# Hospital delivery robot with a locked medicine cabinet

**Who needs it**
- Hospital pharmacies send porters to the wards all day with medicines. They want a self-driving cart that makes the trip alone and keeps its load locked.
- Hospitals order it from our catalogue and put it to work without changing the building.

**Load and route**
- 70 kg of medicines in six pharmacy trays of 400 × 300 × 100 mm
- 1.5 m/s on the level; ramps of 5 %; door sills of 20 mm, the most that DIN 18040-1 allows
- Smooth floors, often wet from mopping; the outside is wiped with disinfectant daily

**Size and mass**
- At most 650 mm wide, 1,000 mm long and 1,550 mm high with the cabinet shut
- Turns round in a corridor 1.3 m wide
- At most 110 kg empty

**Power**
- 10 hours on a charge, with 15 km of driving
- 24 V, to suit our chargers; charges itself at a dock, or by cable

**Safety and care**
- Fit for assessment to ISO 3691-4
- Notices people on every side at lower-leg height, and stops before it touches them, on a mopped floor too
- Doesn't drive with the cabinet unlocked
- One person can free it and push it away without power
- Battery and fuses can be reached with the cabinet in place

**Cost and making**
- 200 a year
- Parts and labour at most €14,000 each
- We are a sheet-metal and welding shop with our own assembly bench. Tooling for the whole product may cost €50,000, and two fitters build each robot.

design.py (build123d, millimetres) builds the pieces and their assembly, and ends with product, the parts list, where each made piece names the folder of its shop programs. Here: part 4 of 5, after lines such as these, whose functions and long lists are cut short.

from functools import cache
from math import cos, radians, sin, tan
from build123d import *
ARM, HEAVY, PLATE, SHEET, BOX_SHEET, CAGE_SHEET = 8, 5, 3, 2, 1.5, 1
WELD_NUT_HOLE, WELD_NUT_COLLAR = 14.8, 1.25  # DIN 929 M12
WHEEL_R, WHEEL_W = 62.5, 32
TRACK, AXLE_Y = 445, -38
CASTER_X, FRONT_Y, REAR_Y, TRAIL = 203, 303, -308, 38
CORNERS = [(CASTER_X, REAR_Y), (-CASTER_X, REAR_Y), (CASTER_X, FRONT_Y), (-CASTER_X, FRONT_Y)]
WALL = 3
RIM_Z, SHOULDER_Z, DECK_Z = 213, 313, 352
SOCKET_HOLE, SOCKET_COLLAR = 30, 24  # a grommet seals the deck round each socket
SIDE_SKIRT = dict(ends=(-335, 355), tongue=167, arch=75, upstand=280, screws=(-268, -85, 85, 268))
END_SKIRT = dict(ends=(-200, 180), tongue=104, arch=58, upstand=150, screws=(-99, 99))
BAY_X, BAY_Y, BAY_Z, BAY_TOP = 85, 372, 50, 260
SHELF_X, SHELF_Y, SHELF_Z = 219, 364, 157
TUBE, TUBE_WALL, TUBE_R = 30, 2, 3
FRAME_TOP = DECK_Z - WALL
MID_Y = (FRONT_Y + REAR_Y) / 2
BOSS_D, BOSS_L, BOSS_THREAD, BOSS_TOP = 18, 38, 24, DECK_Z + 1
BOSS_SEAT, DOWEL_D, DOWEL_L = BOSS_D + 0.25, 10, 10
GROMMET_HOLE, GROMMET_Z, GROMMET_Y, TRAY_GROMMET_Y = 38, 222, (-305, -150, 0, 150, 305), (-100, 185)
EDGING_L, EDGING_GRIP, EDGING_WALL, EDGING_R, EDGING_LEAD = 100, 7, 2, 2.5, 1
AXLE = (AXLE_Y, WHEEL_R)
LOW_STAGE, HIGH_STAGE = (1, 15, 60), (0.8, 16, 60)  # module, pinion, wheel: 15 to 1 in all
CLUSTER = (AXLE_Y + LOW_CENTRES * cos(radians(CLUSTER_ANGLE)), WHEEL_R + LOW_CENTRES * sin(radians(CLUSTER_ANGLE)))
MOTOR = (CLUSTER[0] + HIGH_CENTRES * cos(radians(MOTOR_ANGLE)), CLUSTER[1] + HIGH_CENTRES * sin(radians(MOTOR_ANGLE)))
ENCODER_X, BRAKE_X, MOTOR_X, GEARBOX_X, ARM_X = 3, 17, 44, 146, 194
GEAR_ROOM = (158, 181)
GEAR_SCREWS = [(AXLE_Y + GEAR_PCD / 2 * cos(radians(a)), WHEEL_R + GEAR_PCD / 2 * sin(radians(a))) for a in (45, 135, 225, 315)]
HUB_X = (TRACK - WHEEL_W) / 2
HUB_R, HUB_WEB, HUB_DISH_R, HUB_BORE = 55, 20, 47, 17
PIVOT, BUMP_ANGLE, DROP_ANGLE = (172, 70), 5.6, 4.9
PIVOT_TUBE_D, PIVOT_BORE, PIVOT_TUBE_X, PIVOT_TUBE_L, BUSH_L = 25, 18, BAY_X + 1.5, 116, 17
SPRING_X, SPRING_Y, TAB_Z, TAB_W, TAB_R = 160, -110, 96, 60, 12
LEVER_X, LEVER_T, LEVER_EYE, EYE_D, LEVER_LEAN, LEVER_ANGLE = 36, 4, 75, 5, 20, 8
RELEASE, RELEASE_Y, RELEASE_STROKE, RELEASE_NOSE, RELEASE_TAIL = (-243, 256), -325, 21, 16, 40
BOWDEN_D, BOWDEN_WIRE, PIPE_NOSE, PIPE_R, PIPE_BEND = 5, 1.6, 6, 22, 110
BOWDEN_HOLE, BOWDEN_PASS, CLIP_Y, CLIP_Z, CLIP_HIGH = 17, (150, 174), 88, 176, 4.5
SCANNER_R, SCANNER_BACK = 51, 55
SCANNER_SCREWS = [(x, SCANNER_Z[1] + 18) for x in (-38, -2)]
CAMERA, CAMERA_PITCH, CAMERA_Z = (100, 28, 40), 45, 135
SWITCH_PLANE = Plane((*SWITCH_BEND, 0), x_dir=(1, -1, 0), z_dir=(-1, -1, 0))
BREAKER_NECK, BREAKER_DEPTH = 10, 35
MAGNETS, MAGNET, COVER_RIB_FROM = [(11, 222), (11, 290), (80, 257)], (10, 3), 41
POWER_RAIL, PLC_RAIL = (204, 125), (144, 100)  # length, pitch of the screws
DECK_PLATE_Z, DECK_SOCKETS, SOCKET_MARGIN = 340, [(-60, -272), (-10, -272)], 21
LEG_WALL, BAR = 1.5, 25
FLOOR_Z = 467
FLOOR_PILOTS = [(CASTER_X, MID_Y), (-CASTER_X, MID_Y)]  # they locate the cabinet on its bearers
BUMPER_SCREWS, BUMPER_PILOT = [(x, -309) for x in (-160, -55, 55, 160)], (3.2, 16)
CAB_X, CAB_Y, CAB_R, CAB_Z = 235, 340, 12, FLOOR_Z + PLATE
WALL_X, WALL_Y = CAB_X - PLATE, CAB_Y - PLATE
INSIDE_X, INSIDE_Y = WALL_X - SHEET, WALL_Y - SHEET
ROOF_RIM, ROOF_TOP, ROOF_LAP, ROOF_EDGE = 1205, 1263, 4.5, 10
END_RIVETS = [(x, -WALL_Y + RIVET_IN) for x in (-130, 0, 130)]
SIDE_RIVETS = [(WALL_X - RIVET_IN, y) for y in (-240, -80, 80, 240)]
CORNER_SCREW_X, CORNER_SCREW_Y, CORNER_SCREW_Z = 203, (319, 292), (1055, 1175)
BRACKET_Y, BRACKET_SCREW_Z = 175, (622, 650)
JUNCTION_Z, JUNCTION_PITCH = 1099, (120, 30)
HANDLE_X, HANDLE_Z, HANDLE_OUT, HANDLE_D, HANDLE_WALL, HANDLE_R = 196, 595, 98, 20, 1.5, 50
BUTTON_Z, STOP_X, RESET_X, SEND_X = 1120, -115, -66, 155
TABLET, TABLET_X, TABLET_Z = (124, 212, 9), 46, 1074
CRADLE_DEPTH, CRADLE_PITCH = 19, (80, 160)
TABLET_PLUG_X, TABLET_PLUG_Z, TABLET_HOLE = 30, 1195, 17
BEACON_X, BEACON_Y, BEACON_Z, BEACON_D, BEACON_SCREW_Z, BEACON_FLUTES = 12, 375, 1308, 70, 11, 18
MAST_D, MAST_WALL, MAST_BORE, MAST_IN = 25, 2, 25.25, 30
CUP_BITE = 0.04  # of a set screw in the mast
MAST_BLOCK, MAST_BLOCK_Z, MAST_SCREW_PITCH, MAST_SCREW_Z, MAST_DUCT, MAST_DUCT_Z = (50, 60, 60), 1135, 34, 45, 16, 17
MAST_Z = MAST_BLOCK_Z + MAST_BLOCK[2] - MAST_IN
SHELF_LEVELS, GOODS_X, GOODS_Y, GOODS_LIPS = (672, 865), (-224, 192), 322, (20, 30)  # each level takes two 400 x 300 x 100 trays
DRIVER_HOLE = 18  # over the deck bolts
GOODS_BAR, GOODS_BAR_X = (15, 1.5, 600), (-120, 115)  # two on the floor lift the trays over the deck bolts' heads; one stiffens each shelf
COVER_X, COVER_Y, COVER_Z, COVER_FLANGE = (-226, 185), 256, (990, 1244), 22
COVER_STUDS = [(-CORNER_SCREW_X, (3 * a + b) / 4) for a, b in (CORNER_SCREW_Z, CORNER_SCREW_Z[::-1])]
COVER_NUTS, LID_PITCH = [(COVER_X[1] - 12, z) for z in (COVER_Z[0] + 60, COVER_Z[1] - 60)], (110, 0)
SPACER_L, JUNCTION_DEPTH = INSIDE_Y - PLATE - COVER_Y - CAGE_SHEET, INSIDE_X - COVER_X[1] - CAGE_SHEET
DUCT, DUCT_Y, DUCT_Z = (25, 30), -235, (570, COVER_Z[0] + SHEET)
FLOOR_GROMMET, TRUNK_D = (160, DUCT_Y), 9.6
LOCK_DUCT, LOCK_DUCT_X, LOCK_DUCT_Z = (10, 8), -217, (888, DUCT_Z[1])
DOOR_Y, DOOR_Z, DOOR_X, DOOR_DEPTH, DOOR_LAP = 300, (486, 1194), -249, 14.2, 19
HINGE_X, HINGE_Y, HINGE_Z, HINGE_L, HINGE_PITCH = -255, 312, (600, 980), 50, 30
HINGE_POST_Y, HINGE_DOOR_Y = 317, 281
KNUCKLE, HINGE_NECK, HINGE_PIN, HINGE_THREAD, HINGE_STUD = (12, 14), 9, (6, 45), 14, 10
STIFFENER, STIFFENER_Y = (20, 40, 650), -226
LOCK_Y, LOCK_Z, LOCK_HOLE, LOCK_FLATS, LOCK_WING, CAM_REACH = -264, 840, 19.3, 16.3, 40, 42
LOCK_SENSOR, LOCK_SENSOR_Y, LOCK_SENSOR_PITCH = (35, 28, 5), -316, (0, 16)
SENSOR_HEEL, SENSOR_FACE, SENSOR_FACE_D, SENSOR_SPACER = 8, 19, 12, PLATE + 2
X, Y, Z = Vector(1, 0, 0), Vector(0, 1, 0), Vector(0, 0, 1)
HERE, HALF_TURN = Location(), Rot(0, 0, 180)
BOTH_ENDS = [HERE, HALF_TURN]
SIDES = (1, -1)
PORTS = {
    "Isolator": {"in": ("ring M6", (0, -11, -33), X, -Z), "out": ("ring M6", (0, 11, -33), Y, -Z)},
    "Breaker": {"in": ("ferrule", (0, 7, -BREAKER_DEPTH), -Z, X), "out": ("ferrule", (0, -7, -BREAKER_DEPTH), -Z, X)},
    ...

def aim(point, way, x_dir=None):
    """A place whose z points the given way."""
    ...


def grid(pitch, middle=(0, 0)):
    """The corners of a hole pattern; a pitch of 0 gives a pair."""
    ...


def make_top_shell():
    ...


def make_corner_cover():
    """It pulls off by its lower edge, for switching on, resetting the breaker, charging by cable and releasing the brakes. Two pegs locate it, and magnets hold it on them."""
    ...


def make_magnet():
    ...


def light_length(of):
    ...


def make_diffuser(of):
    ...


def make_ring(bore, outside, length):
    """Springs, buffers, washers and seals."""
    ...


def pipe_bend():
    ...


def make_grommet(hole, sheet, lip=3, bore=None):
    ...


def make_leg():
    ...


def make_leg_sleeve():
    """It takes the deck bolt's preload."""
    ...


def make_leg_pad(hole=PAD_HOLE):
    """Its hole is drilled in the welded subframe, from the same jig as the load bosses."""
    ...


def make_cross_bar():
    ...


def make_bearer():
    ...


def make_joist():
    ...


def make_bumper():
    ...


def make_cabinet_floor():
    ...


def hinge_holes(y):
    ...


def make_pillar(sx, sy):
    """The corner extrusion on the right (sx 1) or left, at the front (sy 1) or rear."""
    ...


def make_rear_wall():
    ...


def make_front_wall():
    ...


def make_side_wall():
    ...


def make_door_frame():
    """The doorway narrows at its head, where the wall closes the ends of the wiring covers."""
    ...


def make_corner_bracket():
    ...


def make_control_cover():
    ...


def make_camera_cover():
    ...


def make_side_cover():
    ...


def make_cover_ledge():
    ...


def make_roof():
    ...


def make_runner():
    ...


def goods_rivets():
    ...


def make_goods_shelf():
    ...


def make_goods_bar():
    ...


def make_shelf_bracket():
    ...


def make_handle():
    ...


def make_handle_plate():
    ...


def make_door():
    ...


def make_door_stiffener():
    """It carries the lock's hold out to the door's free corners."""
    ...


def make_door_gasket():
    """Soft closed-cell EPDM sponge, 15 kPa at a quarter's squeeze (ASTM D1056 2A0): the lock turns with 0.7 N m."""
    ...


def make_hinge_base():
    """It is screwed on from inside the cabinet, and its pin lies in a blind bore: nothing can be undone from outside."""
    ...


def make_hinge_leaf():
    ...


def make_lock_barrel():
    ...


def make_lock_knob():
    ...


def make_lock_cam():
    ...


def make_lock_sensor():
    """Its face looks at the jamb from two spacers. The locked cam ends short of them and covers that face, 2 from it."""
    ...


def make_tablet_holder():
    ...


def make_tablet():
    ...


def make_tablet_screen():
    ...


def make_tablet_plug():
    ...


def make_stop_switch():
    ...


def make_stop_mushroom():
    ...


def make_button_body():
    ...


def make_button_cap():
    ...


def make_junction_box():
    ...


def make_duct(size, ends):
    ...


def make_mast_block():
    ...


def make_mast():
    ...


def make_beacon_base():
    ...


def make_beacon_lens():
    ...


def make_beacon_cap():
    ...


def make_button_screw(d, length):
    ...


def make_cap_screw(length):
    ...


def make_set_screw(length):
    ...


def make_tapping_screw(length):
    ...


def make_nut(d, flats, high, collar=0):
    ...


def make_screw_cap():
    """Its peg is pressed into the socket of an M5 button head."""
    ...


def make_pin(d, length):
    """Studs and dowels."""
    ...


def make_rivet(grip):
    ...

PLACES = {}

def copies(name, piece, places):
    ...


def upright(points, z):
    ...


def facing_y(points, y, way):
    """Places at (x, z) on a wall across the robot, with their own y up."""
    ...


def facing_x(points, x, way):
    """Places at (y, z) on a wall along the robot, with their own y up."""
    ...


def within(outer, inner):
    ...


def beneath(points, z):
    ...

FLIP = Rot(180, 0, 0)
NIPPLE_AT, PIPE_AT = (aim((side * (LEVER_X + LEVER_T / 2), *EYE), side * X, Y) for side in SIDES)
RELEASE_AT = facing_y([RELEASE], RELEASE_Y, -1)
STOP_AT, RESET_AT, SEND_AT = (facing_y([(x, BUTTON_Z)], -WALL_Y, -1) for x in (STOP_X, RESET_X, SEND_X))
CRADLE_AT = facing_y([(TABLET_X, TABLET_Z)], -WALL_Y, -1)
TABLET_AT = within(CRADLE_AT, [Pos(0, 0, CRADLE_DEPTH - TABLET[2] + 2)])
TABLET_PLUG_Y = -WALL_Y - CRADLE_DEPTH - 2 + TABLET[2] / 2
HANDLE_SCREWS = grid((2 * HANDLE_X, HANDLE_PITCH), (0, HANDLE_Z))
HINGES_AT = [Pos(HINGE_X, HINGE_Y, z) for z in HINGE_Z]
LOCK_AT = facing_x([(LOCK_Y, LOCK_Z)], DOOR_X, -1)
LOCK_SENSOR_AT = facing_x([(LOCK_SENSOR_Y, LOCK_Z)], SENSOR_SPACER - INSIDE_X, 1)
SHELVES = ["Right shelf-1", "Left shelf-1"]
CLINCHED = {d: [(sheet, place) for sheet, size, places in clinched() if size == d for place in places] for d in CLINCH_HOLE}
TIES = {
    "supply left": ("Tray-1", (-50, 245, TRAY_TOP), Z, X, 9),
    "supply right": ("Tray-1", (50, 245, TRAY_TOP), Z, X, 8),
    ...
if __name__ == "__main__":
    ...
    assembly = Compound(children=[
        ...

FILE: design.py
        *copies("Side diffuser", make_diffuser(SIDE_SKIRT), PLACES["Side LED strip"]),  # Side diffuser
        *copies("End diffuser", make_diffuser(END_SKIRT), PLACES["End LED strip"]),  # End diffuser
        make_top_shell(),  # Top shell-1
        *copies("Deck grommet", make_grommet(SOCKET_HOLE, WALL, bore=SOCKET_COLLAR - 0.8), upright(DECK_SOCKETS, FRAME_TOP)),  # Deck grommet
        make_corner_cover(),  # Corner cover-1
        *copies("Magnet", make_magnet(), within([SWITCH_PLANE.location], upright(MAGNETS, 0))),  # Magnet
        *copies("Deck seal", make_ring(BOSS_D, TUBE, 1.5), upright(CORNERS, DECK_Z)),  # Deck seal
        *copies("Deck dowel", make_ring(8.4, DOWEL_D + 0.06, DOWEL_L), upright(CORNERS[:2], BOSS_TOP - DOWEL_L / 2)),  # Deck dowel

        *copies("Leg", make_leg(), upright(CORNERS, (BOSS_TOP + FLOOR_Z) / 2)),  # Leg
        *copies("Leg sleeve", make_leg_sleeve(), upright(CORNERS, BOSS_TOP + PLATE)),  # Leg sleeve
        *copies("Leg pad", make_leg_pad(), within(upright(CORNERS, BOSS_TOP + PLATE), [FLIP]) + upright(CORNERS, FLOOR_Z - PLATE)),  # Leg pad
        *copies("Cross bar", make_cross_bar(), [aim((0, y, BOSS_TOP + 5 + BAR / 2), X, -Z) for y in (REAR_Y, FRONT_Y)]),  # Cross bar
        *copies("Bearer", make_bearer(), [aim((side * CASTER_X, MID_Y, FLOOR_Z - BAR / 2), Y, -Z) for side in SIDES]),  # Bearer
        aim((0, 0, FLOOR_Z - BAR / 2), X, -Z) * make_joist(),  # Joist-1
        make_cabinet_floor(),  # Cabinet floor-1
        *copies("Floor pilot", make_pin(4, 12), beneath(FLOOR_PILOTS, CAB_Z)),  # Floor pilot
        *copies("Deck washer", make_ring(8.4, 16, 1.6), upright(CORNERS, CAB_Z)),  # Deck washer
        *copies("Deck bolt", make_cap_screw(140), upright(CORNERS, CAB_Z + 1.6)),  # Deck bolt
        *copies("Floor grommet", make_grommet(GROMMET_HOLE, PLATE, bore=TRUNK_D), upright([FLOOR_GROMMET], FLOOR_Z)),  # Floor grommet
        *copies("Bumper", make_bumper(), within(BOTH_ENDS, [Pos(0, 0, FLOOR_Z)])),  # Bumper
        *copies("Bumper screw", make_tapping_screw(16), within(BOTH_ENDS, upright(BUMPER_SCREWS, CAB_Z))),  # Bumper screw
        make_rear_wall(),  # Rear wall-1
        make_front_wall(),  # Front wall-1
        make_side_wall(),  # Side wall-1
        make_door_frame(),  # Door frame-1
        *copies("Wall rivet", make_rivet(5), [place for row in (END_RIVETS, SIDE_RIVETS) for place in within(BOTH_ENDS, upright(row, CAB_Z + SHEET))]),  # Wall rivet
        make_pillar(1, -1),  # Rear right pillar-1
        make_pillar(-1, -1),  # Rear left pillar-1
        make_pillar(1, 1),  # Front right pillar-1
        make_pillar(-1, 1),  # Front left pillar-1
        *copies("Corner bracket", make_corner_bracket(), within([Pos(0, 0, sum(CORNER_SCREW_Z) / 2)], [FLIP, HALF_TURN, HERE, HALF_TURN * FLIP])),  # Corner bracket
        *copies("Pillar screw", make_button_screw(5, 10), within(BOTH_ENDS, [place for side in SIDES for z in CORNER_SCREW_Z for place in facing_y([(side * CORNER_SCREW_X, z)], CAB_Y, 1) + facing_x([(side * CORNER_SCREW_Y[0], z)], CAB_X, 1)])),  # Pillar screw

        *copies("Bracket screw", make_button_screw(5, 8), facing_x([(side * CORNER_SCREW_Y[1], z) for side in SIDES for z in CORNER_SCREW_Z], WALL_X, 1)),  # Bracket screw
        *copies("Runner", make_runner(), within(BOTH_ENDS, [aim((0, -INSIDE_Y, z), -X, Y) for z in SHELF_LEVELS])),  # Runner
        *copies("Goods shelf", make_goods_shelf(), [Pos(0, 0, z) for z in SHELF_LEVELS]),  # Goods shelf
        *copies("Goods bar", make_goods_bar(), [aim((x, 0, CAB_Z + GOODS_BAR[0] / 2), Y, X) for x in GOODS_BAR_X] + [aim((sum(GOODS_X) / 2, 0, z - GOODS_BAR[0] / 2), Y, X) for z in SHELF_LEVELS]),  # Goods bar
        *copies("Shelf rivet", make_rivet(4), within(PLACES["Goods shelf"], upright(goods_rivets(), SHEET))),  # Shelf rivet
        *copies("Shelf bracket", make_shelf_bracket(), [Pos(INSIDE_X, side * BRACKET_Y) for side in SIDES]),  # Shelf bracket
        *copies("Junction box", make_junction_box(), facing_x([(0, JUNCTION_Z)], INSIDE_X, -1)),  # Junction box
        *copies("Wall screw", make_button_screw(5, 8), facing_x(grid(JUNCTION_PITCH, (0, JUNCTION_Z)) + [(side * BRACKET_Y, z) for side in SIDES for z in BRACKET_SCREW_Z], WALL_X, 1)),  # Wall screw
        *copies("Screw cap", make_screw_cap(), PLACES["Pillar screw"] + PLACES["Bracket screw"] + PLACES["Wall screw"]),  # Screw cap
        Pos(INSIDE_X - DUCT[0] / 2, DUCT_Y) * make_duct(DUCT, DUCT_Z),  # Cable duct-1
        Pos(LOCK_DUCT_X, LOCK_DUCT[1] / 2 - INSIDE_Y) * make_duct(LOCK_DUCT, LOCK_DUCT_Z),  # Sensor duct-1
        Pos(0, 0, ROOF_RIM) * make_roof(),  # Roof-1
        Pos(0, -CAB_Y - HEAVY, HANDLE_Z) * make_handle(),  # Handle-1
        *copies("Handle plate", make_handle_plate(), facing_y(grid((2 * HANDLE_X, 0), (0, HANDLE_Z)), -CAB_Y, -1)),  # Handle plate
        *copies("Handle screw", make_button_screw(6, 20), facing_y(HANDLE_SCREWS, -CAB_Y - HEAVY, -1)),  # Handle screw
        *copies("Handle nut", make_nut(6, 10, 5.2, 1.8), facing_y(HANDLE_SCREWS, -INSIDE_Y, 1)),  # Handle nut
        *copies("Stop switch", make_stop_switch(), STOP_AT),  # Stop switch
        *copies("Stop mushroom", make_stop_mushroom(), STOP_AT),  # Stop mushroom
        *copies("Reset switch", make_button_body(), RESET_AT),  # Reset switch
        *copies("Reset cap", make_button_cap(), RESET_AT),  # Reset cap
        *copies("Send switch", make_button_body(), SEND_AT),  # Send switch
        *copies("Send cap", make_button_cap(), SEND_AT),  # Send cap
        *copies("Switch nut", make_nut(22, 27, 5), facing_y([(x, BUTTON_Z) for x in (STOP_X, RESET_X, SEND_X)], -INSIDE_Y, 1)),  # Switch nut
        make_control_cover(),  # Control cover-1
        make_camera_cover(),  # Camera cover-1
        make_side_cover(),  # Side cover-1
        make_cover_ledge(),  # Cover ledge-1
        *copies("Cover stud", make_pin(4, 12), [place for way in SIDES for place in facing_y(COVER_STUDS, -way * INSIDE_Y, way)]),  # Cover stud
        *copies("Cover spacer", make_nut(4, 7, SPACER_L), within(PLACES["Cover stud"], [Pos(0, 0, PLATE)])),  # Cover spacer
        *copies("Cover screw", make_button_screw(4, 6), within(PLACES["Cover spacer"], [Pos(0, 0, SPACER_L + CAGE_SHEET)])),  # Cover screw
        *copies("Flange screw", make_button_screw(4, 6), [place for way in SIDES for place in facing_y(COVER_NUTS, way * (CAGE_SHEET - COVER_Y), way)]),  # Flange screw
        *copies("Junction screw", make_button_screw(4, 8), facing_x(grid(LID_PITCH, (0, JUNCTION_Z)), COVER_X[1], -1)),  # Junction screw
        *copies("Hole plug", make_grommet(DRIVER_HOLE, SHEET, 2, 0), within(PLACES["Goods shelf"], upright(CORNERS[1::2], 0)) + beneath(CORNERS[::2], DUCT_Z[1])),  # Hole plug
        *copies("Tablet grommet", make_grommet(TABLET_HOLE, SHEET, 1.5), facing_y([(TABLET_PLUG_X, TABLET_PLUG_Z)], -WALL_Y, 1)),  # Tablet grommet
        *copies("Tablet holder", make_tablet_holder(), CRADLE_AT),  # Tablet holder
        *copies("Tablet screw", make_tapping_screw(13), facing_y(grid(CRADLE_PITCH, (TABLET_X, TABLET_Z)), -INSIDE_Y, 1)),  # Tablet screw
        *copies("Tablet", make_tablet(), TABLET_AT),  # Tablet
        *copies("Tablet screen", make_tablet_screen(), TABLET_AT),  # Tablet screen
        Pos(TABLET_PLUG_X, TABLET_PLUG_Y, TABLET_Z + TABLET[1] / 2) * make_tablet_plug(),  # Tablet plug-1
        Pos(BEACON_X, WALL_Y, MAST_BLOCK_Z) * make_mast_block(),  # Mast block-1
        *copies("Mast screw", make_button_screw(5, 12), facing_y(grid((MAST_SCREW_PITCH, 0), (BEACON_X, MAST_BLOCK_Z + MAST_SCREW_Z)), INSIDE_Y, -1)),  # Mast screw
        *copies("Mast", make_mast(), [Pos(BEACON_X, BEACON_Y, MAST_Z)]),  # Mast
        *copies("Set screw", make_set_screw(10), facing_y([(BEACON_X, MAST_BLOCK_Z + MAST_SCREW_Z)], BEACON_Y + MAST_D / 2 + 10 - CUP_BITE, 1)),  # Set screw
        *copies("Beacon screw", make_set_screw(20), facing_y([(BEACON_X, BEACON_Z + BEACON_SCREW_Z)], BEACON_Y + MAST_D / 2 + 20 - CUP_BITE, 1)),  # Beacon screw
        *copies("Beacon base", make_beacon_base(), [Pos(BEACON_X, BEACON_Y, BEACON_Z)]),  # Beacon base
        Pos(BEACON_X, BEACON_Y, BEACON_Z + 30) * make_beacon_lens(),  # Beacon lens-1
        Pos(BEACON_X, BEACON_Y, BEACON_Z + 78) * make_beacon_cap(),  # Beacon cap-1
        make_door(),  # Door-1
        Pos(DOOR_X + SHEET + STIFFENER[0] / 2, STIFFENER_Y, LOCK_Z) * make_door_stiffener(),  # Door stiffener-1
        aim((-WALL_X, 0, sum(DOOR_Z) / 2), -X, -Y) * make_door_gasket(),  # Door gasket-1
        *copies("Hinge base", make_hinge_base(), HINGES_AT),  # Hinge base
        *copies("Hinge leaf", make_hinge_leaf(), HINGES_AT),  # Hinge leaf
        *copies("Hinge pin", make_pin(*HINGE_PIN), within(HINGES_AT, [Pos(0, 0, HINGE_L / 2 - HINGE_PIN[1])])),  # Hinge pin
        *copies("Hinge screw", make_button_screw(5, 16), facing_x(hinge_holes(HINGE_POST_Y), -INSIDE_X, 1)),  # Hinge screw
        *copies("Leaf nut", make_nut(5, 8, 4.7, 1.5), facing_x(hinge_holes(HINGE_DOOR_Y), DOOR_X + SHEET, 1)),  # Leaf nut
        *copies("Lock barrel", make_lock_barrel(), LOCK_AT),  # Lock barrel
        *copies("Lock knob", make_lock_knob(), LOCK_AT),  # Lock knob
        *copies("Lock nut", make_nut(19, 22, 4), facing_x([(LOCK_Y, LOCK_Z)], DOOR_X + SHEET, 1)),  # Lock nut
        *copies("Lock cam", make_lock_cam(), [aim((-INSIDE_X, LOCK_Y, LOCK_Z), X, -Y)]),  # Lock cam
        *copies("Cam washer", make_ring(4.3, 12, 1), facing_x([(LOCK_Y, LOCK_Z)], PLATE - INSIDE_X, 1)),  # Cam washer
        *copies("Cam screw", make_button_screw(4, 8), facing_x([(LOCK_Y, LOCK_Z)], PLATE + 1 - INSIDE_X, 1)),  # Cam screw
        *copies("Lock sensor", make_lock_sensor(), LOCK_SENSOR_AT),  # Lock sensor
        *copies("Sensor stud", make_pin(4, 20), within(LOCK_SENSOR_AT, upright(grid(LOCK_SENSOR_PITCH), -SENSOR_SPACER - SHEET))),  # Sensor stud
        *copies("Sensor spacer", make_ring(4.3, 8, SENSOR_SPACER), within(PLACES["Sensor stud"], [Pos(0, 0, SHEET)])),  # Sensor spacer
        *copies("Sensor nut", make_nut(4, 7, 3.2, 1.8), within(LOCK_SENSOR_AT, upright(grid(LOCK_SENSOR_PITCH), LOCK_SENSOR[2]))),  # Sensor nut
    ])

    # ------------------------------------------------------------ Pieces

    def some(name, *numbers):
        """Copies of a piece by their numbers, or all of them."""
        return [f"{name}-{n}" for n in numbers or range(1, len(PLACES.get(name, [HERE])) + 1)]

    def every(*names):
        return [copy for name in names for copy in some(name)]

    def made(material, finish, *names, **more):
        return {name: {"folder": name.lower().replace(" ", "_"), "material": material, "finish": finish, **more} for name in names}

    def bought(what, finish, grams, **more):
        return {"bought": what, "finish": finish, "grams": grams, **more}

    def standard(what, *names, **more):
        return {name: {"bought": what, **more} for name in names}

    def thread(male, d, pitch, start, way):
        return {"male": male, "d": d, "pitch": pitch, "from": list(start), "to": list(Vector(start) + way)}

    STEEL, GALVANISED, STAINLESS, ALLOY = "mild steel S235", "galvanised steel DX51D", "stainless steel 304", "aluminium 5052-H32"
    CREAM, BLACK, GREY, YELLOW, RED, BLUE = "#dcd9c4", "black plastic", "#9a9da0 plastic", "#f0cc1a plastic", "#d8281c plastic", "#1640b4 plastic"
    GEARMOTOR = "DC gear motor 24 V 200 W 3500 rpm with spur gearbox 15:1, holding brake with hand release, and twin encoder"
    CASTER = "swivel castor 125 x 32, 100 kg, stem M12"
    SCANNER = "safety laser scanner 270 degrees with four field sets, 24 V 6 W, wide range 17 to 30"
    PACK = "lithium-ion battery pack 24 V 55 Ah with BMS protection and thermistor"
    ISOLATOR_UNIT, STOP = "battery isolator switch 100 A", "emergency stop switch 22 mm, 2 NC"
    RESET, SEND = "push button switch 22 mm, blue, 1 NO", "push button switch 22 mm, yellow, 1 NO"
    TABLET_UNIT, BEACON = "tablet computer 8 inch, 5 V 5 W", "LED signal beacon 70 mm, blue, 24 V 2 W"
    PULL, LOCK = "twist-lock pull control for a Bowden cable, with switch, 1 NC", "quarter-turn cam lock with keyed wing knob and detent, self-locking as the cam closes"
    PILLARS = ["Rear right pillar", "Rear left pillar", "Front right pillar", "Front left pillar"]
    HANDS = list(zip((1, 2), ("right", "left"), SIDES))
    CASTERS = list(enumerate(("rear right", "rear left", "front right", "front left"), 1))

    pieces = {
        **made(STEEL, "black paint", "Bay wall", "Bay floor", "Right shelf", "Left shelf", "Pivot hanger", "Frame post", "Top rail", "Top tie", "Load boss",
               "Switch bracket", "Release tab", "Socket plate", "Right arm", "Left arm", "Spring seat", "Pivot tube", "Scanner bracket", "Scanner foot", "Side prop", "Tie bar"),
        **made(STEEL, "zinc steel", "End washer", "Pin keeper", "Corner bracket", "Shelf bracket"),
        **made(GALVANISED, "zinc steel", "Stay", "Tray", "Retaining plate", "Front plate", "Sensor holder", "Board cage", "Controller cage"),
        **made("stainless steel 303", "stainless steel", "Pivot pin", "Spring guide"),
        **made("spring steel", "blackened steel", "Spring"),
        **made("aluminium 6061-T6", "aluminium", "Wheel hub", "Mast block"),
        **made("TPU", "#3c5a86 plastic", "Tread"),
        **made(STAINLESS, "stainless steel", "Battery box", "Battery lid", "Leg", "Leg sleeve", "Leg pad", "Cross bar", "Bearer", "Joist", "Handle", "Handle plate"),
        **made("FR4", "green plastic", "Fuse board", "Light board"),
        **made("PA12", BLACK, "Corner guard"),
        **made("acetal (POM)", BLACK, "Contact block"),
        **made("PA12", "white plastic", "Tablet holder", "Corner cover"),
        **made("copper", "nickel", "Charging contact"),
        **made("ABS", "white plastic", "Top shell", "Side skirt", "Rear skirt", "Front skirt"),
        **made("ABS", CREAM + " plastic", "Roof"),
        **made("PC", "#a8e4ff plastic", "Side diffuser", "End diffuser"),
        **made("HDPE", "#7c7e78 plastic", "Bumper"),
        **made(ALLOY, CREAM + " paint", "Cabinet floor", "Rear wall", "Front wall", "Side wall", "Door frame", "Door", "Goods shelf",
               "Control cover", "Camera cover", "Side cover", "Cover ledge"),
        **made("aluminium 6063-T6", CREAM + " paint", *PILLARS, "Door stiffener"),
        **made("aluminium 6063-T6", "aluminium", "Runner", "Mast", "Goods bar"),
        **made("foam", "dark grey plastic", "Door gasket"),

        **{f"{hand.title()} gearbox": bought(GEARMOTOR, "aluminium", 620, threads=[thread(False, 6, 1, (side * ARM_X, *p), -12 * side * X) for p in GEAR_SCREWS]) for _, hand, side in HANDS},
        "Output shaft": bought(GEARMOTOR, "steel", 390, threads=[thread(False, 6, 1, (0, 0, HUB_X + HUB_WEB - 0.5), -16 * Z)]),
        "Outer bearing": bought(GEARMOTOR, "steel", 69),  # 6004-2RS
        "Inner bearing": bought(GEARMOTOR, "steel", 30),  # 6002-2RS
        "Cluster bearing": bought(GEARMOTOR, "steel", 12),  # 608-2Z
        "Rotor bearing": bought(GEARMOTOR, "steel", 12),  # 608-2Z
        "Lip seal": bought(GEARMOTOR, "black rubber", 5),
        "Gear cluster": bought(GEARMOTOR, "steel", 135),
        "Motor stator": bought(GEARMOTOR, "black paint", 1250),
        "Motor rotor": bought(GEARMOTOR, "copper", 780),
        "Brake": bought(GEARMOTOR, "zinc steel", 480),
        "Brake lever": bought(GEARMOTOR, "zinc steel", 48),
        "Brake disc": bought(GEARMOTOR, "dark grey plastic", 20),
        "Encoder": bought(GEARMOTOR, BLACK, 25),
        "Encoder disc": bought(GEARMOTOR, "steel", 3),
        "Key": bought("parallel key DIN 6885 A 5 x 5 x 16", "steel", 3),
        "Pivot bush": bought("flanged polymer plain bush 16 x 18 x 17", "dark grey plastic", 2, material="PA6"),
        "Bump buffer": bought("conical hollow rubber buffer 45 x 29, tip 30, for a 12 mm rod", "black rubber", 34, material="rubber"),
        "Rebound buffer": bought("hollow rubber buffer 26 x 7 for a 12 mm rod", "black rubber", 3.5, material="rubber"),
        "Caster stem": bought(CASTER, "zinc steel", 150, threads=[thread(True, 12, 1.75, (0, 0, SHELF_Z), 18 * Z)]),
        "Caster fork": bought(CASTER, "#8b9096 plastic", 430),
        "Caster wheel": bought(CASTER, "#a4a8ac plastic", 220),
        "Caster tyre": bought(CASTER, "#55585c plastic", 140),
        "Weld nut": bought("weld nut DIN 929 M12", "steel", 14, material=STEEL, threads=[thread(False, 12, 1.75, (0, 0, -WELD_NUT_COLLAR), 10 * Z)]),
        "Release body": bought(PULL, "zinc steel", 32, threads=[thread(True, 12, 1, (0, 0, PLATE), -11 * Z)]),
        "Release knob": bought(PULL, YELLOW, 16),
        "Guide pipe": bought("Bowden cable guide pipe, 110 degrees, lined, M5", "stainless steel", 9, threads=[thread(True, EYE_D, 0.8, (0, 0, 0), -2 * LEVER_T * Z)]),
        "Cable nipple": bought("screw nipple for 1.6 mm wire", "brass", 3),
        "Cable grommet": bought("grommet for a 17 hole in 3 mm sheet", "black rubber", 1, material="rubber"),
        "Cable clip": bought("self-adhesive clip for a 5 mm cable", "white plastic", 0.6, material="PA6"),

        "Battery pack": bought(PACK, "#26303c plastic", 8200),
        "Battery socket": bought(PACK, BLUE, 30),
        "Battery handle": bought("folding chest handle 80 mm", "stainless steel", 95),
        "Long DIN rail": bought(f"mounting rail EN 60715 35 x 7.5 x {POWER_RAIL[0]}", "zinc steel", 67),
        "Short DIN rail": bought(f"mounting rail EN 60715 35 x 7.5 x {PLC_RAIL[0]}", "zinc steel", 48),
        "End clamp": bought("screwless end clamp 6 mm, with rail clip", GREY, 9),
        "End prop": bought("hexagon spacer M4 x 45, male and female", "zinc steel", 15, threads=[thread(True, 4, 0.7, (0, 0, 0), -6 * Z)]),
        "Rivet nut": bought("knurled flush rivet nut M4", "zinc steel", 1, threads=[thread(False, 4, 0.7, (0, 0, 4), 6 * Z)]),
        "Battery pad": bought("self-adhesive foam pad 80 x 30 x 7.5", "dark grey plastic", 3, material="foam"),
        "Deck seal": bought("foam washer 18 x 30 x 1.5", "dark grey plastic", 0.1, material="foam"),
        "Guard washer": bought("wide washer ISO 7093 M5", "zinc steel", 1.5),
        "Breaker": bought("push-to-reset panel circuit breaker 25 A, 50 V DC", BLACK, 30, threads=[thread(True, BREAKER_NECK, 1, (0, 0, -PLATE), 11 * Z)]),
        "Breaker nut": bought("panel nut M10 x 1", "nickel", 2, threads=[thread(False, BREAKER_NECK, 1, (0, 0, 0), 3 * Z)]),
        "Deck dowel": bought("slotted spring dowel bush 10 x 10 for an M8 bolt", "blackened steel", 2, material="spring steel"),
        "Distribution block": bought("two-pole distribution terminal block 80 A, with rail clip", GREY, 160),
        "Contactor": bought("contactor 40 A with mirror contact, wide-range coil 24 V 3 W, with rail clip", "#c4c7c9 plastic", 420),
        "Precharge resistor": bought("component terminal block with a 470 ohm wirewound resistor, with rail clip", GREY, 25),
        "Safety PLC": bought("modular safety PLC with speed monitor, 24 V 6 W, wide range 17 to 30, with rail clip", YELLOW, 750),
        "Motor controller": bought("two-channel brushed drive controller 24 V, 2 x 30 A, with separate logic supply and braking chopper", "black paint", 450),
        "Braking resistor": bought("aluminium-housed braking resistor 3.9 ohm, 1 kJ a pulse, with leads", "aluminium", 45),
        "Computer": bought("fanless embedded computer 24 V 20 W, wide range 9 to 36", "dark grey paint", 1100),
        "Converter": bought("buck-boost DC-DC converter 24 V 6 A, wide range 18 to 36", "aluminium", 260),
        "Access point": bought("dual-band wireless access point 24 V 4 W", "white plastic", 160),
        "Loudspeaker": bought("boxed loudspeaker 56 mm, 8 ohm 1 W", BLACK, 70),
        "Isolator": bought(ISOLATOR_UNIT, BLACK, 140, threads=[thread(True, 6, 1, at, -9 * Z) for _, at, _, _ in PORTS["Isolator"].values()]),
        "Isolator knob": bought(ISOLATOR_UNIT, RED, 25),
        "Rocker switch": bought("snap-in rocker switch 19 x 13, 16 A", RED, 5, material="PA6"),
        "Charging inlet": bought("XLR panel socket, 3 poles, 16 A", BLACK, 20),
        "Deck socket": bought("M12 panel socket, 12 poles, IP67, with moulded-in leads, for a 22 mm hole", "nickel", 30, threads=[thread(True, 22, 1.5, (0, 0, 0), -16 * Z)]),
        "Deck coupler": bought("USB 3 panel coupler, IP67, for a 22 mm hole", BLACK, 18, threads=[thread(True, 22, 1.5, (0, 0, 0), -16 * Z)]),
        "Scanner": bought(SCANNER, "#f0cc1a paint", 850, threads=[thread(False, 5, 0.8, (x, side * SCANNER_R, z), -9 * side * Y) for x, z in SCANNER_SCREWS for side in SIDES]),
        "Scanner hood": bought(SCANNER, BLACK, 200),
        "Scanner cap": bought(SCANNER, BLACK, 150),
        "Ultrasonic sensor": bought("ultrasonic range sensor 5 V", BLACK, 20),
        "Infrared sensor": bought("infrared floor sensor 5 V", BLACK, 8),
        "Depth camera": bought("3D depth camera, USB 5 V 2 W", "dark grey paint", 110, threads=[thread(False, 3, 0.5, (*p, 0), 7 * Z) for p in grid((CAMERA_PITCH, 0))]),
        "Side LED strip": bought("addressable colour LED strip 12 V 5 W in silicone, self-adhesive", "white plastic", 30, material="silicone"),
        "End LED strip": bought("addressable colour LED strip 12 V 3 W in silicone, self-adhesive", "white plastic", 16, material="silicone"),
        **{name: bought(f"double-sided acrylic foam tape 12 x 1 x {light_length(of)}", "white plastic", grams, material="foam")
           for name, of, grams in (("Side tape", SIDE_SKIRT, 6), ("End tape", END_SKIRT, 3))},
        "Skirt washer": bought("EPDM washer 4.3 x 12 x 1.5", "black rubber", 0.2, material="rubber EPDM"),
        "Wall grommet": bought("grommet for a 38 hole in 3 mm sheet", "black rubber", 4, material="rubber"),
        "Floor grommet": bought("split sealing grommet for a 38 hole in 3 mm sheet", "black rubber", 8, material="rubber EPDM"),
        "Deck grommet": bought("sealing grommet for a 30 hole in 3 mm sheet", "white plastic", 3, material="rubber EPDM"),
        "Hole plug": bought("blind grommet for an 18 hole in 2 mm sheet", "white plastic", 2, material="rubber EPDM"),
        "Screw cap": bought("press-in cover cap 14 mm for an M5 socket screw", "#e8e6d8 plastic", 0.3, material="HDPE"),
        "Tray grommet": bought("grommet for a 38 hole in 2 mm sheet", "black rubber", 4, material="rubber"),
        "Tray edging": bought(f"self-adhesive U edge strip for 2 mm sheet, {EDGING_L} long", BLACK, 5, material="PVC"),
        "Tie mount": bought("self-adhesive cable tie mount 19 x 19", "white plastic", 1, material="ABS"),
        "Cable duct": bought("self-adhesive cable trunking 25 x 30 with lid", "white plastic", 90, material="PVC"),
        "Sensor duct": bought("self-adhesive cable trunking 10 x 8 with lid", "white plastic", 6, material="PVC"),
        "Junction box": bought("junction box with terminals and a 24 V to USB 5 V supply", GREY, 230, threads=[
            *(thread(False, 5, 0.8, (*p, 0), 8 * Z) for p in grid(JUNCTION_PITCH)), *(thread(False, 4, 0.7, (*p, JUNCTION_DEPTH), -9 * Z) for p in grid(LID_PITCH))]),
        "Cover spacer": bought(f"hexagon spacer M4 x {SPACER_L}, female", "aluminium", 6, threads=[thread(False, 4, 0.7, (0, 0, 0), SPACER_L * Z)]),
        **{name: bought(unit, finish, grams, threads=[thread(True, 22, 1.5, (0, 0, 0), -length * Z)])
           for name, unit, finish, grams, length in (("Stop switch", STOP, YELLOW, 45, 42), ("Reset switch", RESET, "chrome", 25, 36), ("Send switch", SEND, "chrome", 25, 36))},
        "Stop mushroom": bought(STOP, RED, 12),
        "Reset cap": bought(RESET, BLUE, 3),
        "Send cap": bought(SEND, YELLOW, 3),
        **{name: bought("panel nut M22 x 1.5", BLACK, 3, threads=[thread(False, 22, 1.5, (0, 0, 0), 5 * Z)]) for name in ("Switch nut", "Socket nut")},
        "Tablet": bought(TABLET_UNIT, "#e4e6ea plastic", 290),
        "Tablet screen": bought(TABLET_UNIT, "#ffffff plastic", 50),
        "Tablet plug": bought("angled micro USB plug", BLACK, 3),
        "Beacon base": bought(BEACON, BLACK, 70, threads=[thread(False, 5, 0.8, (0, BEACON_D / 2 - 1, BEACON_SCREW_Z), -21 * Y)]),
        "Beacon lens": bought(BEACON, "#14247c plastic", 55),
        "Beacon cap": bought(BEACON, BLACK, 25),
        "Hinge base": bought("frame leaf of a 50 mm surface hinge, with blind M5 threads", "chrome", 150,
                             threads=[thread(False, 5, 0.8, (-CAB_X - HINGE_X, *p), -HINGE_THREAD * X) for p in grid((0, HINGE_PITCH), (HINGE_POST_Y - HINGE_Y, 0))]),
        "Hinge leaf": bought("door leaf of a 50 mm surface hinge, with M5 studs", "chrome", 60,
                             threads=[thread(True, 5, 0.8, (DOOR_X - HINGE_X, *p), HINGE_STUD * X) for p in grid((0, HINGE_PITCH), (HINGE_DOOR_Y - HINGE_Y, 0))]),
        "Lock sensor": bought("flat inductive proximity sensor 24 V, 4 mm range", BLACK, 10),
        "Sensor spacer": bought("round spacer 4.3 x 8 x 5", "aluminium", 0.5),
        "Lock barrel": bought(LOCK, "chrome", 30, threads=[thread(True, 19, 1, (0, 0, 0), -18 * Z)]),
        "Lock knob": bought(LOCK, "chrome", 35, threads=[thread(False, 4, 0.7, (0, 0, DOOR_X + INSIDE_X - PLATE), 10 * Z)]),
        "Lock nut": bought("panel nut M19 x 1", "zinc steel", 5, threads=[thread(False, 19, 1, (0, 0, 0), 4 * Z)]),
        "Lock cam": bought(f"steel lock cam {CAM_REACH} mm with ramps, for an 8 mm square", "zinc steel", 19),
        "Contact washer": bought("wide washer ISO 7093 M6", "brass", 3),
        "Tablet grommet": bought("grommet for a 17 hole in 2 mm sheet", "white plastic", 1, material="rubber"),
        "Cam washer": bought("wide washer ISO 7093 M4", "zinc steel", 1),

        **standard("ISO7380 M3x6", "Board screw", "Ear screw", "Inlet screw"),
        **standard("ISO7380 M3x8", "Camera screw"),
        **standard("ISO7380 M3x12", "Sensor screw"),
        **standard("ISO7380 M4x6", "Lid screw", "Box screw", "Cover screw", "Flange screw"),
        **standard("ISO7380 M4x8", "Stay screw", "Rail screw", "Tray screw", "Plate screw", "Cam screw", "Junction screw"),
        **standard("ISO7380 M4x10", "Unit screw", "Cage screw", "Isolator screw", "Holder screw"),
        **standard("ISO7380 M4x12", "Skirt screw", "Tie screw"),
        **standard("ISO7380 M5x8", "Bracket screw", "Wall screw", "Keeper screw"),
        **standard("ISO7380 M5x10", "Pillar screw", "Scanner screw"),
        **standard("ISO7380 M5x12", "Mast screw", "Foot screw"),
        **standard("ISO7380 M5x16", "Guard screw", "Hinge screw"),
        **standard("ISO7380 M6x16", "End screw", "Gearbox screw"),
        **standard("ISO7380 M6x12", "Contact screw"),
        **standard("ISO7380 M6x20", "Handle screw", finish="stainless steel"),
        **standard("ISO4762 M8x140", "Deck bolt"),
        **standard("ISO4026 M5x10", "Set screw"),
        **standard("ISO4026 M5x20", "Beacon screw"),
        **standard("TAPPING 4.2x13", "Tablet screw"),
        **standard("TAPPING 4.2x16", "Block screw", "Bumper screw"),
        **standard("ISO7040 M5", "Leaf nut"),
        **standard("ISO4032 M6", "Stud nut"),
        **standard("ISO7040 M6", "Handle nut"),
        **standard("ISO10511 M4", "Sensor nut"),
        **standard("ISO4035 M5", "Pipe nut"),
        **standard("ISO4035 M12x1", "Release nut"),
        **standard("STUD M4x12", "Cover stud", "Floor pilot"),
        **standard("STUD M4x20", "Sensor stud"),
        **standard("ISO2338 6x45", "Hinge pin"),
        **standard("MAGNET 10x3", "Magnet"),
        **standard("ISO7089 M8", "Deck washer"),
        **{f"Clinch nut M{d}": {"bought": f"CLINCH M{d}"} for d in CLINCHED},
        **standard("STANDOFF M3x10", "Standoff"),
        **standard("RIVET 4x3", "Handle rivet"),
        **standard("RIVET 4x4", "Shelf rivet"),
        **standard("RIVET 4x5", "Wall rivet"),
    }

    # ------------------------------------------------------------ Bodies, joints and joins

    def hinge(name, on, moves, at, axis, **more):
        return {"name": name, "type": "hinge", "on": on, "moves": moves, "at": list(at), "axis": list(axis), **more}

    def gearmotor_case(n, hand):
        return [f"{hand.title()} gearbox-1", *(f"{name}-{n}" for name in ("Motor stator", "Brake", "Encoder", "Outer bearing", "Inner bearing", "Lip seal")),
                *some("Cluster bearing", 2 * n - 1, 2 * n), *some("Rotor bearing", 2 * n - 1, 2 * n)]

    bodies, joints, couples, drives, stops, springs = {"body": ["Bay wall-1"]}, [], [], [], [], []
    for n, hand, side in HANDS:
        arm, wheel, cluster, rotor, lever, suspension = (f"{hand} {what}" for what in ("arm", "wheel", "cluster", "rotor", "lever", "suspension"))
        arm_plate = f"{hand.title()} arm-1"
        bodies[arm] = [arm_plate, f"Spring seat-{n}", f"Pivot tube-{n}", *some("Pivot bush", 2 * n - 1, 2 * n), *gearmotor_case(n, hand), *some("Gearbox screw", *range(4 * n - 3, 4 * n + 1))]
        bodies[wheel] = [f"{name}-{n}" for name in ("Output shaft", "Key", "Wheel hub", "Tread", "End washer", "End screw")]
        bodies[cluster] = [f"Gear cluster-{n}"]
        bodies[rotor] = [f"{name}-{n}" for name in ("Motor rotor", "Brake disc", "Encoder disc")]
        bodies[lever] = [f"Brake lever-{n}", *(every("Cable nipple") if side > 0 else every("Guide pipe", "Pipe nut"))]
        joints += [hinge(suspension, "body", arm, (side * (PIVOT_TUBE_X + PIVOT_TUBE_L / 2), *PIVOT), X, range=[-BUMP_ANGLE, DROP_ANGLE]),
                   hinge(wheel, arm, wheel, (side * TRACK / 2, *AXLE), -X),
                   hinge(cluster, arm, cluster, (side * GEAR_ROOM[0], *CLUSTER), -X),
                   hinge(rotor, arm, rotor, (side * GEARBOX_X, *MOTOR), -X),
                   hinge(lever, arm, lever, (side * LEVER_X, *MOTOR), -side * Y.rotate(Axis.X, -LEVER_LEAN), range=[0, LEVER_ANGLE])]
        couples += [{"follows": cluster, "drive": wheel, "ratio": -LOW_STAGE[2] / LOW_STAGE[1], "between": [f"Gear cluster-{n}", f"Output shaft-{n}"], "unit": True},
                    {"follows": rotor, "drive": cluster, "ratio": -HIGH_STAGE[2] / HIGH_STAGE[1], "between": [f"Motor rotor-{n}", f"Gear cluster-{n}"], "unit": True},
                    {"follows": lever, "drive": "brake release", "ratio": LEVER_ANGLE / RELEASE_STROKE, "between": [f"Brake lever-{n}", "Release knob-1"], "cable": True}]
        # The motor gives 0.55 N m at 10 A, or 7.4 at the wheel, and twice that at the controller's limit of 20 A for 2 s.
        # 168 kg on a 5 % slope at 0.4 m/s2 asks 5.7; from rest, the front casters climb a dry 20 sill with 13.3.
        drives.append({"joint": wheel, "by": [f"Motor stator-{n}", f"Motor rotor-{n}"], "rated": 6, "peak": 14.8, "speed": 1375, "brake": True})
        # The wheel rises 20.5 to its buffer, as it must on a 20 sill, and the motor is then 8 from the arch.
        # It drops 18: that sill under two casters asks 10, the foot of a 1 in 12 ramp 13.
        stops += [{"joint": suspension, "at": -BUMP_ANGLE, "between": [f"Spring seat-{n}", f"Bump buffer-{n}"]},
                  {"joint": suspension, "at": DROP_ANGLE, "between": [arm_plate, f"Rebound buffer-{n}"]}]
        springs.append({"copy": f"Spring-{n}", "from": ["body", [side * SPRING_X, SPRING_Y, SHELF_Z]], "to": [arm, [side * SPRING_X, SPRING_Y, TAB_Z]]})
    for (n, corner), (x, y) in zip(CASTERS, CORNERS):
        bodies[f"{corner} fork"] = [f"Caster fork-{n}"]
        bodies[f"{corner} caster"] = [f"Caster wheel-{n}", f"Caster tyre-{n}"]
        joints += [hinge(f"{corner} swivel", "body", f"{corner} fork", (x, y, SHELF_Z - 14), Z),
                   hinge(f"{corner} caster", f"{corner} fork", f"{corner} caster", (x, y - TRAIL, WHEEL_R), -X)]
    bodies["door"] = every("Door", "Door stiffener", "Hinge leaf", "Leaf nut", "Lock barrel", "Lock nut")
    bodies["lock"] = every("Lock knob", "Lock cam", "Cam washer", "Cam screw")
    joints += [hinge("door", "body", "door", (HINGE_X, HINGE_Y, HINGE_Z[0]), -Z, range=[0, 180], after={"lock": 90}, holds_by="hand"),
               hinge("lock", "door", "lock", (DOOR_X, LOCK_Y, LOCK_Z), X, range=[0, 90], holds_by=["Lock barrel-1", "Lock knob-1"])]
    stops.append({"joint": "door", "at": 180, "between": ["Hinge leaf-1", "Hinge base-1"]})
    bodies["release"] = some("Release knob")
    joints.append({"name": "brake release", "type": "slide", "on": "body", "moves": "release", "at": list(RELEASE_AT[0].position), "axis": list(-Y),
                   "range": [0, RELEASE_STROKE], "holds_by": every("Release body", "Release knob")})
    stops += [{"joint": "brake release", "at": at, "between": every("Release knob", "Release body")} for at in (0, RELEASE_STROKE)]

    def bowden(d, finish, *through):
        return {"d": d, "finish": finish, "through": [[body, list(point), list(way)] for body, point, way in through]}

    pipe, tail = pipe_bend().moved(PIPE_AT), RELEASE_AT[0].position + RELEASE_TAIL * Y
    sheath = [("body", tail, Y), ("body", (-212, -190, 228), (0.1, 1, -0.6)), *(("body", clip.position + CLIP_HIGH * X, Y) for clip in PLACES["Cable clip"]),
              ("body", (-140, 160, CLIP_Z), X), ("body", (PLATE / 2 - BAY_X, *BOWDEN_PASS), X.rotate(Axis.Z, -25)), ("left lever", pipe @ 1, -(pipe % 1))]
    cables = [bowden(BOWDEN_D, BLACK, *sheath),
              bowden(BOWDEN_WIRE, "steel", ("release", tail - 10 * Y, Y), *sheath, ("left lever", pipe @ 0, X), ("right lever", NIPPLE_AT.position + PIPE_NOSE * X, X))]

    def joined(how, first, *others):
        return [[first, other, how] for other in others]

    END_WALLS, LONG_WALLS = ["Rear wall-1", "Front wall-1"], ["Side wall-1", "Door frame-1"]
    SKIRT_LIGHTS = [("Side skirt-1", "Side", 1), ("Side skirt-2", "Side", 2), ("Rear skirt-1", "End", 1), ("Front skirt-1", "End", 2)]
    joins = [
        # The frame and the arms are MIG welded, the subframe, the handle and the door TIG welded.
        *joined("weld", "Switch bracket-1", "Frame post-2", "Release tab-1"), *joined("weld", "Socket plate-1", "Top tie-1"),
        *joined("weld", "Joist-1", *some("Bearer")), *joined("weld", "Handle-1", *some("Handle plate")), *joined("weld", "Door-1", "Door stiffener-1"),
        *joined("press", "Left shelf-1", *some("Standoff", 1, 2, 3, 4)), *joined("press", "Tray-1", *some("Standoff", 5, 6, 7, 8)),
        *[[f"Clinch nut M{d}-{n}", sheet, "press"] for d, nuts in CLINCHED.items() for n, (sheet, _) in enumerate(nuts, 1)],
        *joined("press", "Corner bracket-2", *some("Cover stud", 1, 2)), *joined("press", "Corner bracket-4", *some("Cover stud", 3, 4)),
        *joined("press", "Cabinet floor-1", *some("Floor pilot")), *joined("press", "Door frame-1", *some("Sensor stud")),
        *joined("press", "Contact block-1", *some("Charging contact")),
        *[[a, b, "press"] for a, b in zip(every("Hinge pin", "Screw cap"), every("Hinge base", "Pillar screw", "Bracket screw", "Wall screw"))],
        *joined("press", "Tablet plug-1", "Tablet-1"),  # its latch springs hold it
        *joined("glue", "Corner cover-1", *some("Magnet")), *joined("magnet", "Switch bracket-1", *some("Magnet")),
        *[[unit, "Long DIN rail-1", "snap"] for unit in every("Distribution block", "Contactor", "Precharge resistor") + some("End clamp", 1, 2, 3)],
        *[[unit, "Short DIN rail-1", "snap"] for unit in every("Safety PLC") + some("End clamp", 4, 5)], *joined("snap", "Rocker switch-1", "Switch bracket-1"),
        *joined("rests", "Top shell-1", *every("Top rail", "Top tie")),
        # Polyurethane adhesive bonds the cabinet and fills its corner reliefs; small things are on adhesive tape. Bond lines have no thickness
        *joined("glue", "Roof-1", *END_WALLS, *LONG_WALLS), *joined("glue", "Door gasket-1", "Door frame-1"), *joined("glue", "Side wall-1", "Cable duct-1", "Cover ledge-1"),
        *joined("glue", "Cabinet floor-1", *some("Goods bar", 1, 2)), *[[f"Goods shelf-{n}", f"Goods bar-{n + 2}", "glue"] for n in (1, 2)],
        *joined("glue", "Rear wall-1", "Sensor duct-1"), *joined("glue", "Left shelf-1", *some("Cable clip")), *joined("glue", "Tray-1", "Tray edging-1"),
        *joined("glue", "Tablet-1", "Tablet holder-1"), *joined("glue", "Battery pack-1", "Battery box-1"), *joined("glue", "Battery pad-1", "Bay floor-2"),
        *[[f"{kind} {what}-{n}", skirt_copy, "glue"] for skirt_copy, kind, n in SKIRT_LIGHTS for what in ("LED strip", "tape")],
        *[[f"{kind} diffuser-{n}", f"{kind} tape-{n}", "glue"] for _, kind, n in SKIRT_LIGHTS],
        *[[f"Tie mount-{n}", tie[0], "glue"] for n, tie in enumerate(TIES.values(), 1)],
    ]
    for n, hand, side in HANDS:
        joins += [*joined("weld", f"Bay wall-{n}", *every("Bay floor", "Tie bar"), SHELVES[n - 1]), *joined("press", f"Load boss-{n}", f"Deck dowel-{n}"),
                  *joined("weld", SHELVES[n - 1], f"Pivot hanger-{n}", *some("Weld nut", n, n + 2), *some("Frame post", n, n + 2), *some("Side prop", n, n + 2)),
                  *joined("weld", f"Scanner bracket-{n}", f"Scanner foot-{n}"), *joined("weld", f"Spring seat-{n}", f"{hand.title()} arm-1"),
                  *joined("press", f"Top tie-{n}", *some("Rivet nut", 2 * n - 1, 2 * n)),  # they are set to a bulge behind the tube's wall
                  *joined("weld", f"Top rail-{n}", *some("Frame post", n, n + 2), *some("Load boss", n, n + 2), *some("Top tie")),
                  *joined("weld", f"Pivot tube-{n}", f"{hand.title()} arm-1"), *joined("press", f"Pivot tube-{n}", *some("Pivot bush", 2 * n - 1, 2 * n)),
                  *joined("press", f"Spring guide-{n}", f"Bump buffer-{n}", f"Rebound buffer-{n}"), *joined("overmould", f"Tread-{n}", f"Wheel hub-{n}"),
                  *joined("weld", f"Cross bar-{n}", *some("Leg", 2 * n - 1, 2 * n)), *joined("weld", f"Bearer-{n}", *some("Leg", n, n + 2)),
                  *joined("glue", END_WALLS[n - 1], *some("Runner", 2 * n - 1, 2 * n))]
    for k, pillar in enumerate(PILLARS):
        joins += [*joined("weld", f"Leg-{k + 1}", *some("Leg pad", k + 1, k + 5)), *joined("weld", f"Leg sleeve-{k + 1}", f"Leg pad-{k + 1}"),
                  *joined("glue", f"{pillar}-1", END_WALLS[k // 2], LONG_WALLS[k % 2])]

    # ------------------------------------------------------------ Order of assembly

    def put(what, way=None, travel=60):
        what = [what] if isinstance(what, str) else what
        return {"put": what} if way is None else {"put": what, "from": [round(v, 4) for v in Vector(way).normalized()], "travel": travel}

    def fit(name, *numbers, travel=25, way=1):
        """Steps that bring copies in along their own axes."""
        ways = {}
        for copy in some(name, *numbers):
            axis = PLACES[name][int(copy.rpartition("-")[2]) - 1].z_axis.direction * way
            ways.setdefault(tuple(round(v, 4) + 0 for v in axis), []).append(copy)
        return [put(group, axis, travel) for axis, group in ways.items()]

    def carry(what, *moves):
        return {"put": what, "path": [list(move) for move in moves]}

    def by_door(what, *moves):
        return carry(what, *moves, -560 * X)

    def fit_inside(name, travel, *moves):
        """Steps that bring copies through the door and then along their own axes."""
        return [by_door([copy], travel * at.z_axis.direction, -at.position.X / 5 * X, -at.position.Y / 3 * Y, *moves) for copy, at in zip(some(name), PLACES[name])]

    def aside(name, steps, way, travel):
        return [{"group": name, "steps": steps}, put("@" + name, way, travel)]

    def tie_mounts(*on):
        return [put([f"Tie mount-{n}"], tie[2], 10) for n, tie in enumerate(TIES.values(), 1) if tie[0] in on]

    def nutted(sheet):
        """Steps that start with a sheet and press its nuts in."""
        numbers = {d: [n for n, (owner, _) in enumerate(nuts, 1) if owner == sheet] for d, nuts in CLINCHED.items()}
        return [put(sheet), *(step for d in numbers if numbers[d] for step in fit(f"Clinch nut M{d}", *numbers[d], travel=6))]

    def with_nuts(sheet, way):
        return aside(f"{sheet.lower()} with nuts", nutted(sheet), way, 60)

    # Each weldment is powder coated or passivated before anything is screwed to it.
    # Screws without a locking nut, and the casters' stems, go in with medium threadlocker.
    order = [*nutted("Bay wall-1"), put(every("Bay floor", "Tie bar"), -X), *with_nuts("Bay wall-2", -X), *with_nuts(SHELVES[0], X),
             *aside("left shelf", [*nutted(SHELVES[1]), *fit("Standoff", 1, 2, 3, 4, way=-1)], -X, 60), *fit("Weld nut"),
             put(every("Pivot hanger", "Side prop"), -Z), *fit("Frame post"),
             *[step for n, _, _ in HANDS for step in aside(f"rail {n}", [put(f"Top rail-{n}"), *fit("Load boss", n, n + 2, travel=45)], Z, 60)], put(some("Top tie"), Z),
             *with_nuts("Switch bracket-1", -X), put("Release tab-1", -X), put("Socket plate-1", Z), *fit("Rivet nut", way=-1),
             *fit("Wall grommet"), *fit("Cable grommet"), carry(some("Cable clip"), 10 * X, 60 * Z, -80 * X), put("Battery pad-1", -Y, 320),
             put(some("Stay", 1, 2), -Y), put(some("Stay", 3, 4), Y), *fit("Stay screw"), *fit("Tie screw"), *tie_mounts(*SHELVES, *every("Bay wall", "Frame post", "Top rail", "Top tie")),
             put(some("Spring guide"), -Z), *fit("End screw", 5, 6), put(some("Bump buffer"), -Z, 110), put(some("Spring"), -Z, 110)]
    for n, hand, side in HANDS:
        gearmotor = gearmotor_case(n, hand) + bodies[f"{hand} rotor"] + [f"Gear cluster-{n}", f"Output shaft-{n}", f"Brake lever-{n}"]
        order += aside(f"{hand} drive", [
            put(f"{hand.title()} arm-1"), *fit("Spring seat", n), put(f"Pivot tube-{n}", -side * X), *fit("Pivot bush", 2 * n - 1, 2 * n), put(gearmotor, -side * X),
            *fit("Gearbox screw", *range(4 * n - 3, 4 * n + 1)), *fit("Key", n), *(fit("Guide pipe") + fit("Pipe nut") if side < 0 else []),
            # The tread is injected round its hub in the mould
            *aside(f"{hand} drive wheel", [put(f"Wheel hub-{n}"), {"put": [f"Tread-{n}"], "in_place": "poured"}], side * X, 40), *fit("End washer", n), *fit("End screw", n)], -Z, 160)
    order += [*fit("Pivot pin", travel=150), *[carry([f"Pin keeper-{n}"], 8 * Z, 60 * side * X) for n, _, side in HANDS], *fit("Keeper screw"),
              put(some("Rebound buffer"), -Z), *fit("End washer", 3, 4), *fit("End screw", 3, 4),
              *[put([f"Caster {part}-{n}" for part in ("stem", "fork", "wheel", "tyre")], -Z) for n, _ in CASTERS],
              put(every("Release body", "Release knob"), -Y), *fit("Release nut", travel=50), carry(some("Cable nipple"), 8 * X, 200 * Z),
              put(every("Long DIN rail", "Short DIN rail"), Z), *fit("Rail screw"),
              *[put(unit, Z, 40) for unit in every("Distribution block", "Contactor", "Precharge resistor", "Safety PLC")], put(some("End clamp"), Z, 100),
              carry(every("Motor controller", "Braking resistor"), 60 * Z, -200 * X), carry(every("Computer", "Converter"), 60 * Z, 200 * X), *fit("Unit screw"), put("Fuse board-1", Z), *fit("Board screw", 1, 2, 3, 4),
              *fit("Deck socket"), *fit("Deck coupler"), *fit("Socket nut"),
              *aside("front end", [*nutted("Front plate-1"), *fit("Contact block"), *fit("Block screw"), *fit("Charging contact", way=-1, travel=50), *fit("Contact washer"),
                                   *fit("Contact screw", travel=35), *fit("Depth camera", 1), *fit("Camera screw", 1, 2)], Y, 60), *fit("Plate screw", 3, 4)]
    end_rivets = range(1, 2 * len(END_RIVETS) + 1)
    side_rivets = range(end_rivets.stop, end_rivets.stop + 2 * len(SIDE_RIVETS))
    order += [
        # The bay is wired while it is open from above; then the tray is lowered past the socket plate and over the looms.
        {"group": "tray", "steps": [*nutted("Tray-1"), *fit("Standoff", 5, 6, 7, 8, way=-1), *fit("Tray grommet"), put("Tray edging-1", -Y, 20), *tie_mounts("Tray-1")]},
        carry(["@tray"], 55 * Z, 99 * X, 100 * Z), *fit("Tray screw"),
        put(every("Light board", "Access point", "Loudspeaker"), Z), *fit("Board screw", 5, 6, 7, 8), *fit("Ear screw"),
        put("Corner guard-1", -Y), put("Corner guard-2", Y), *fit("Guard washer"), *fit("Guard screw"),
        *fit("Breaker", way=-1), *fit("Breaker nut"),
        put(every("Isolator", "Isolator knob"), SWITCH_PLANE.z_dir), *fit("Isolator screw"), *fit("Stud nut", travel=15), *fit("Rocker switch"), *fit("Charging inlet", travel=30), *fit("Inlet screw"),
        *[step for n, _, side in HANDS for step in aside(f"scanner holder {n}", [put(f"Scanner foot-{n}"), put(f"Scanner bracket-{n}", side * (X - Y))], side * (X - Y), 60)], *fit("Foot screw"),
        *[put([f"Scanner-{n}", f"Scanner hood-{n}", f"Scanner cap-{n}"], side * (X - Y), 90) for n, _, side in HANDS], *fit("Scanner screw"),
        *fit("Sensor holder"), *fit("Holder screw"), *fit("Ultrasonic sensor"), *fit("Infrared sensor"), *fit("Sensor screw"),
        *aside("battery", [*nutted("Battery box-1"), put("Battery handle-1", -Y), *fit("Handle rivet"),
                           put(every("Battery pack", "Battery socket"), Z, 150), put("Battery lid-1", Z), *fit("Lid screw")], -Y, 320),
        put("Retaining plate-1", -Y), *fit("Box screw"), *fit("Plate screw", 1, 2), *fit("End prop"),
        *[step for (skirt_copy, kind, n), way in zip(SKIRT_LIGHTS, (X, -X, -Y, Y))
          for step in aside(f"lit {skirt_copy.lower()}", [put(skirt_copy), *(put(f"{kind} {what}-{n}", Z) for what in ("LED strip", "tape", "diffuser"))], way, 70)],
        *fit("Skirt washer"), *fit("Skirt screw"), put("Board cage-1", Z, 100), put("Controller cage-1", Z, 50), *fit("Cage screw"),
        *aside("shell", [put("Top shell-1"), *fit("Deck grommet", travel=60)], Z, 160),
        *aside("corner", [put("Corner cover-1"), *fit("Magnet", way=-1)], SWITCH_PLANE.z_dir, 90), *fit("Deck seal"), *fit("Deck dowel"),
        *aside("subframe", [put("Leg-1"), put("Cross bar-1", -X), put("Leg-2", -X), put(some("Bearer"), Y), put(some("Leg", 3, 4), Y), put("Cross bar-2", Y),
                            put("Joist-1", Z), *[step for n, _ in CASTERS for step in aside(f"foot {n}", [put(f"Leg pad-{n}"), put(f"Leg sleeve-{n}", Z)], -Z, 130)],
                            *fit("Leg pad", 5, 6, 7, 8)], Z, 40),
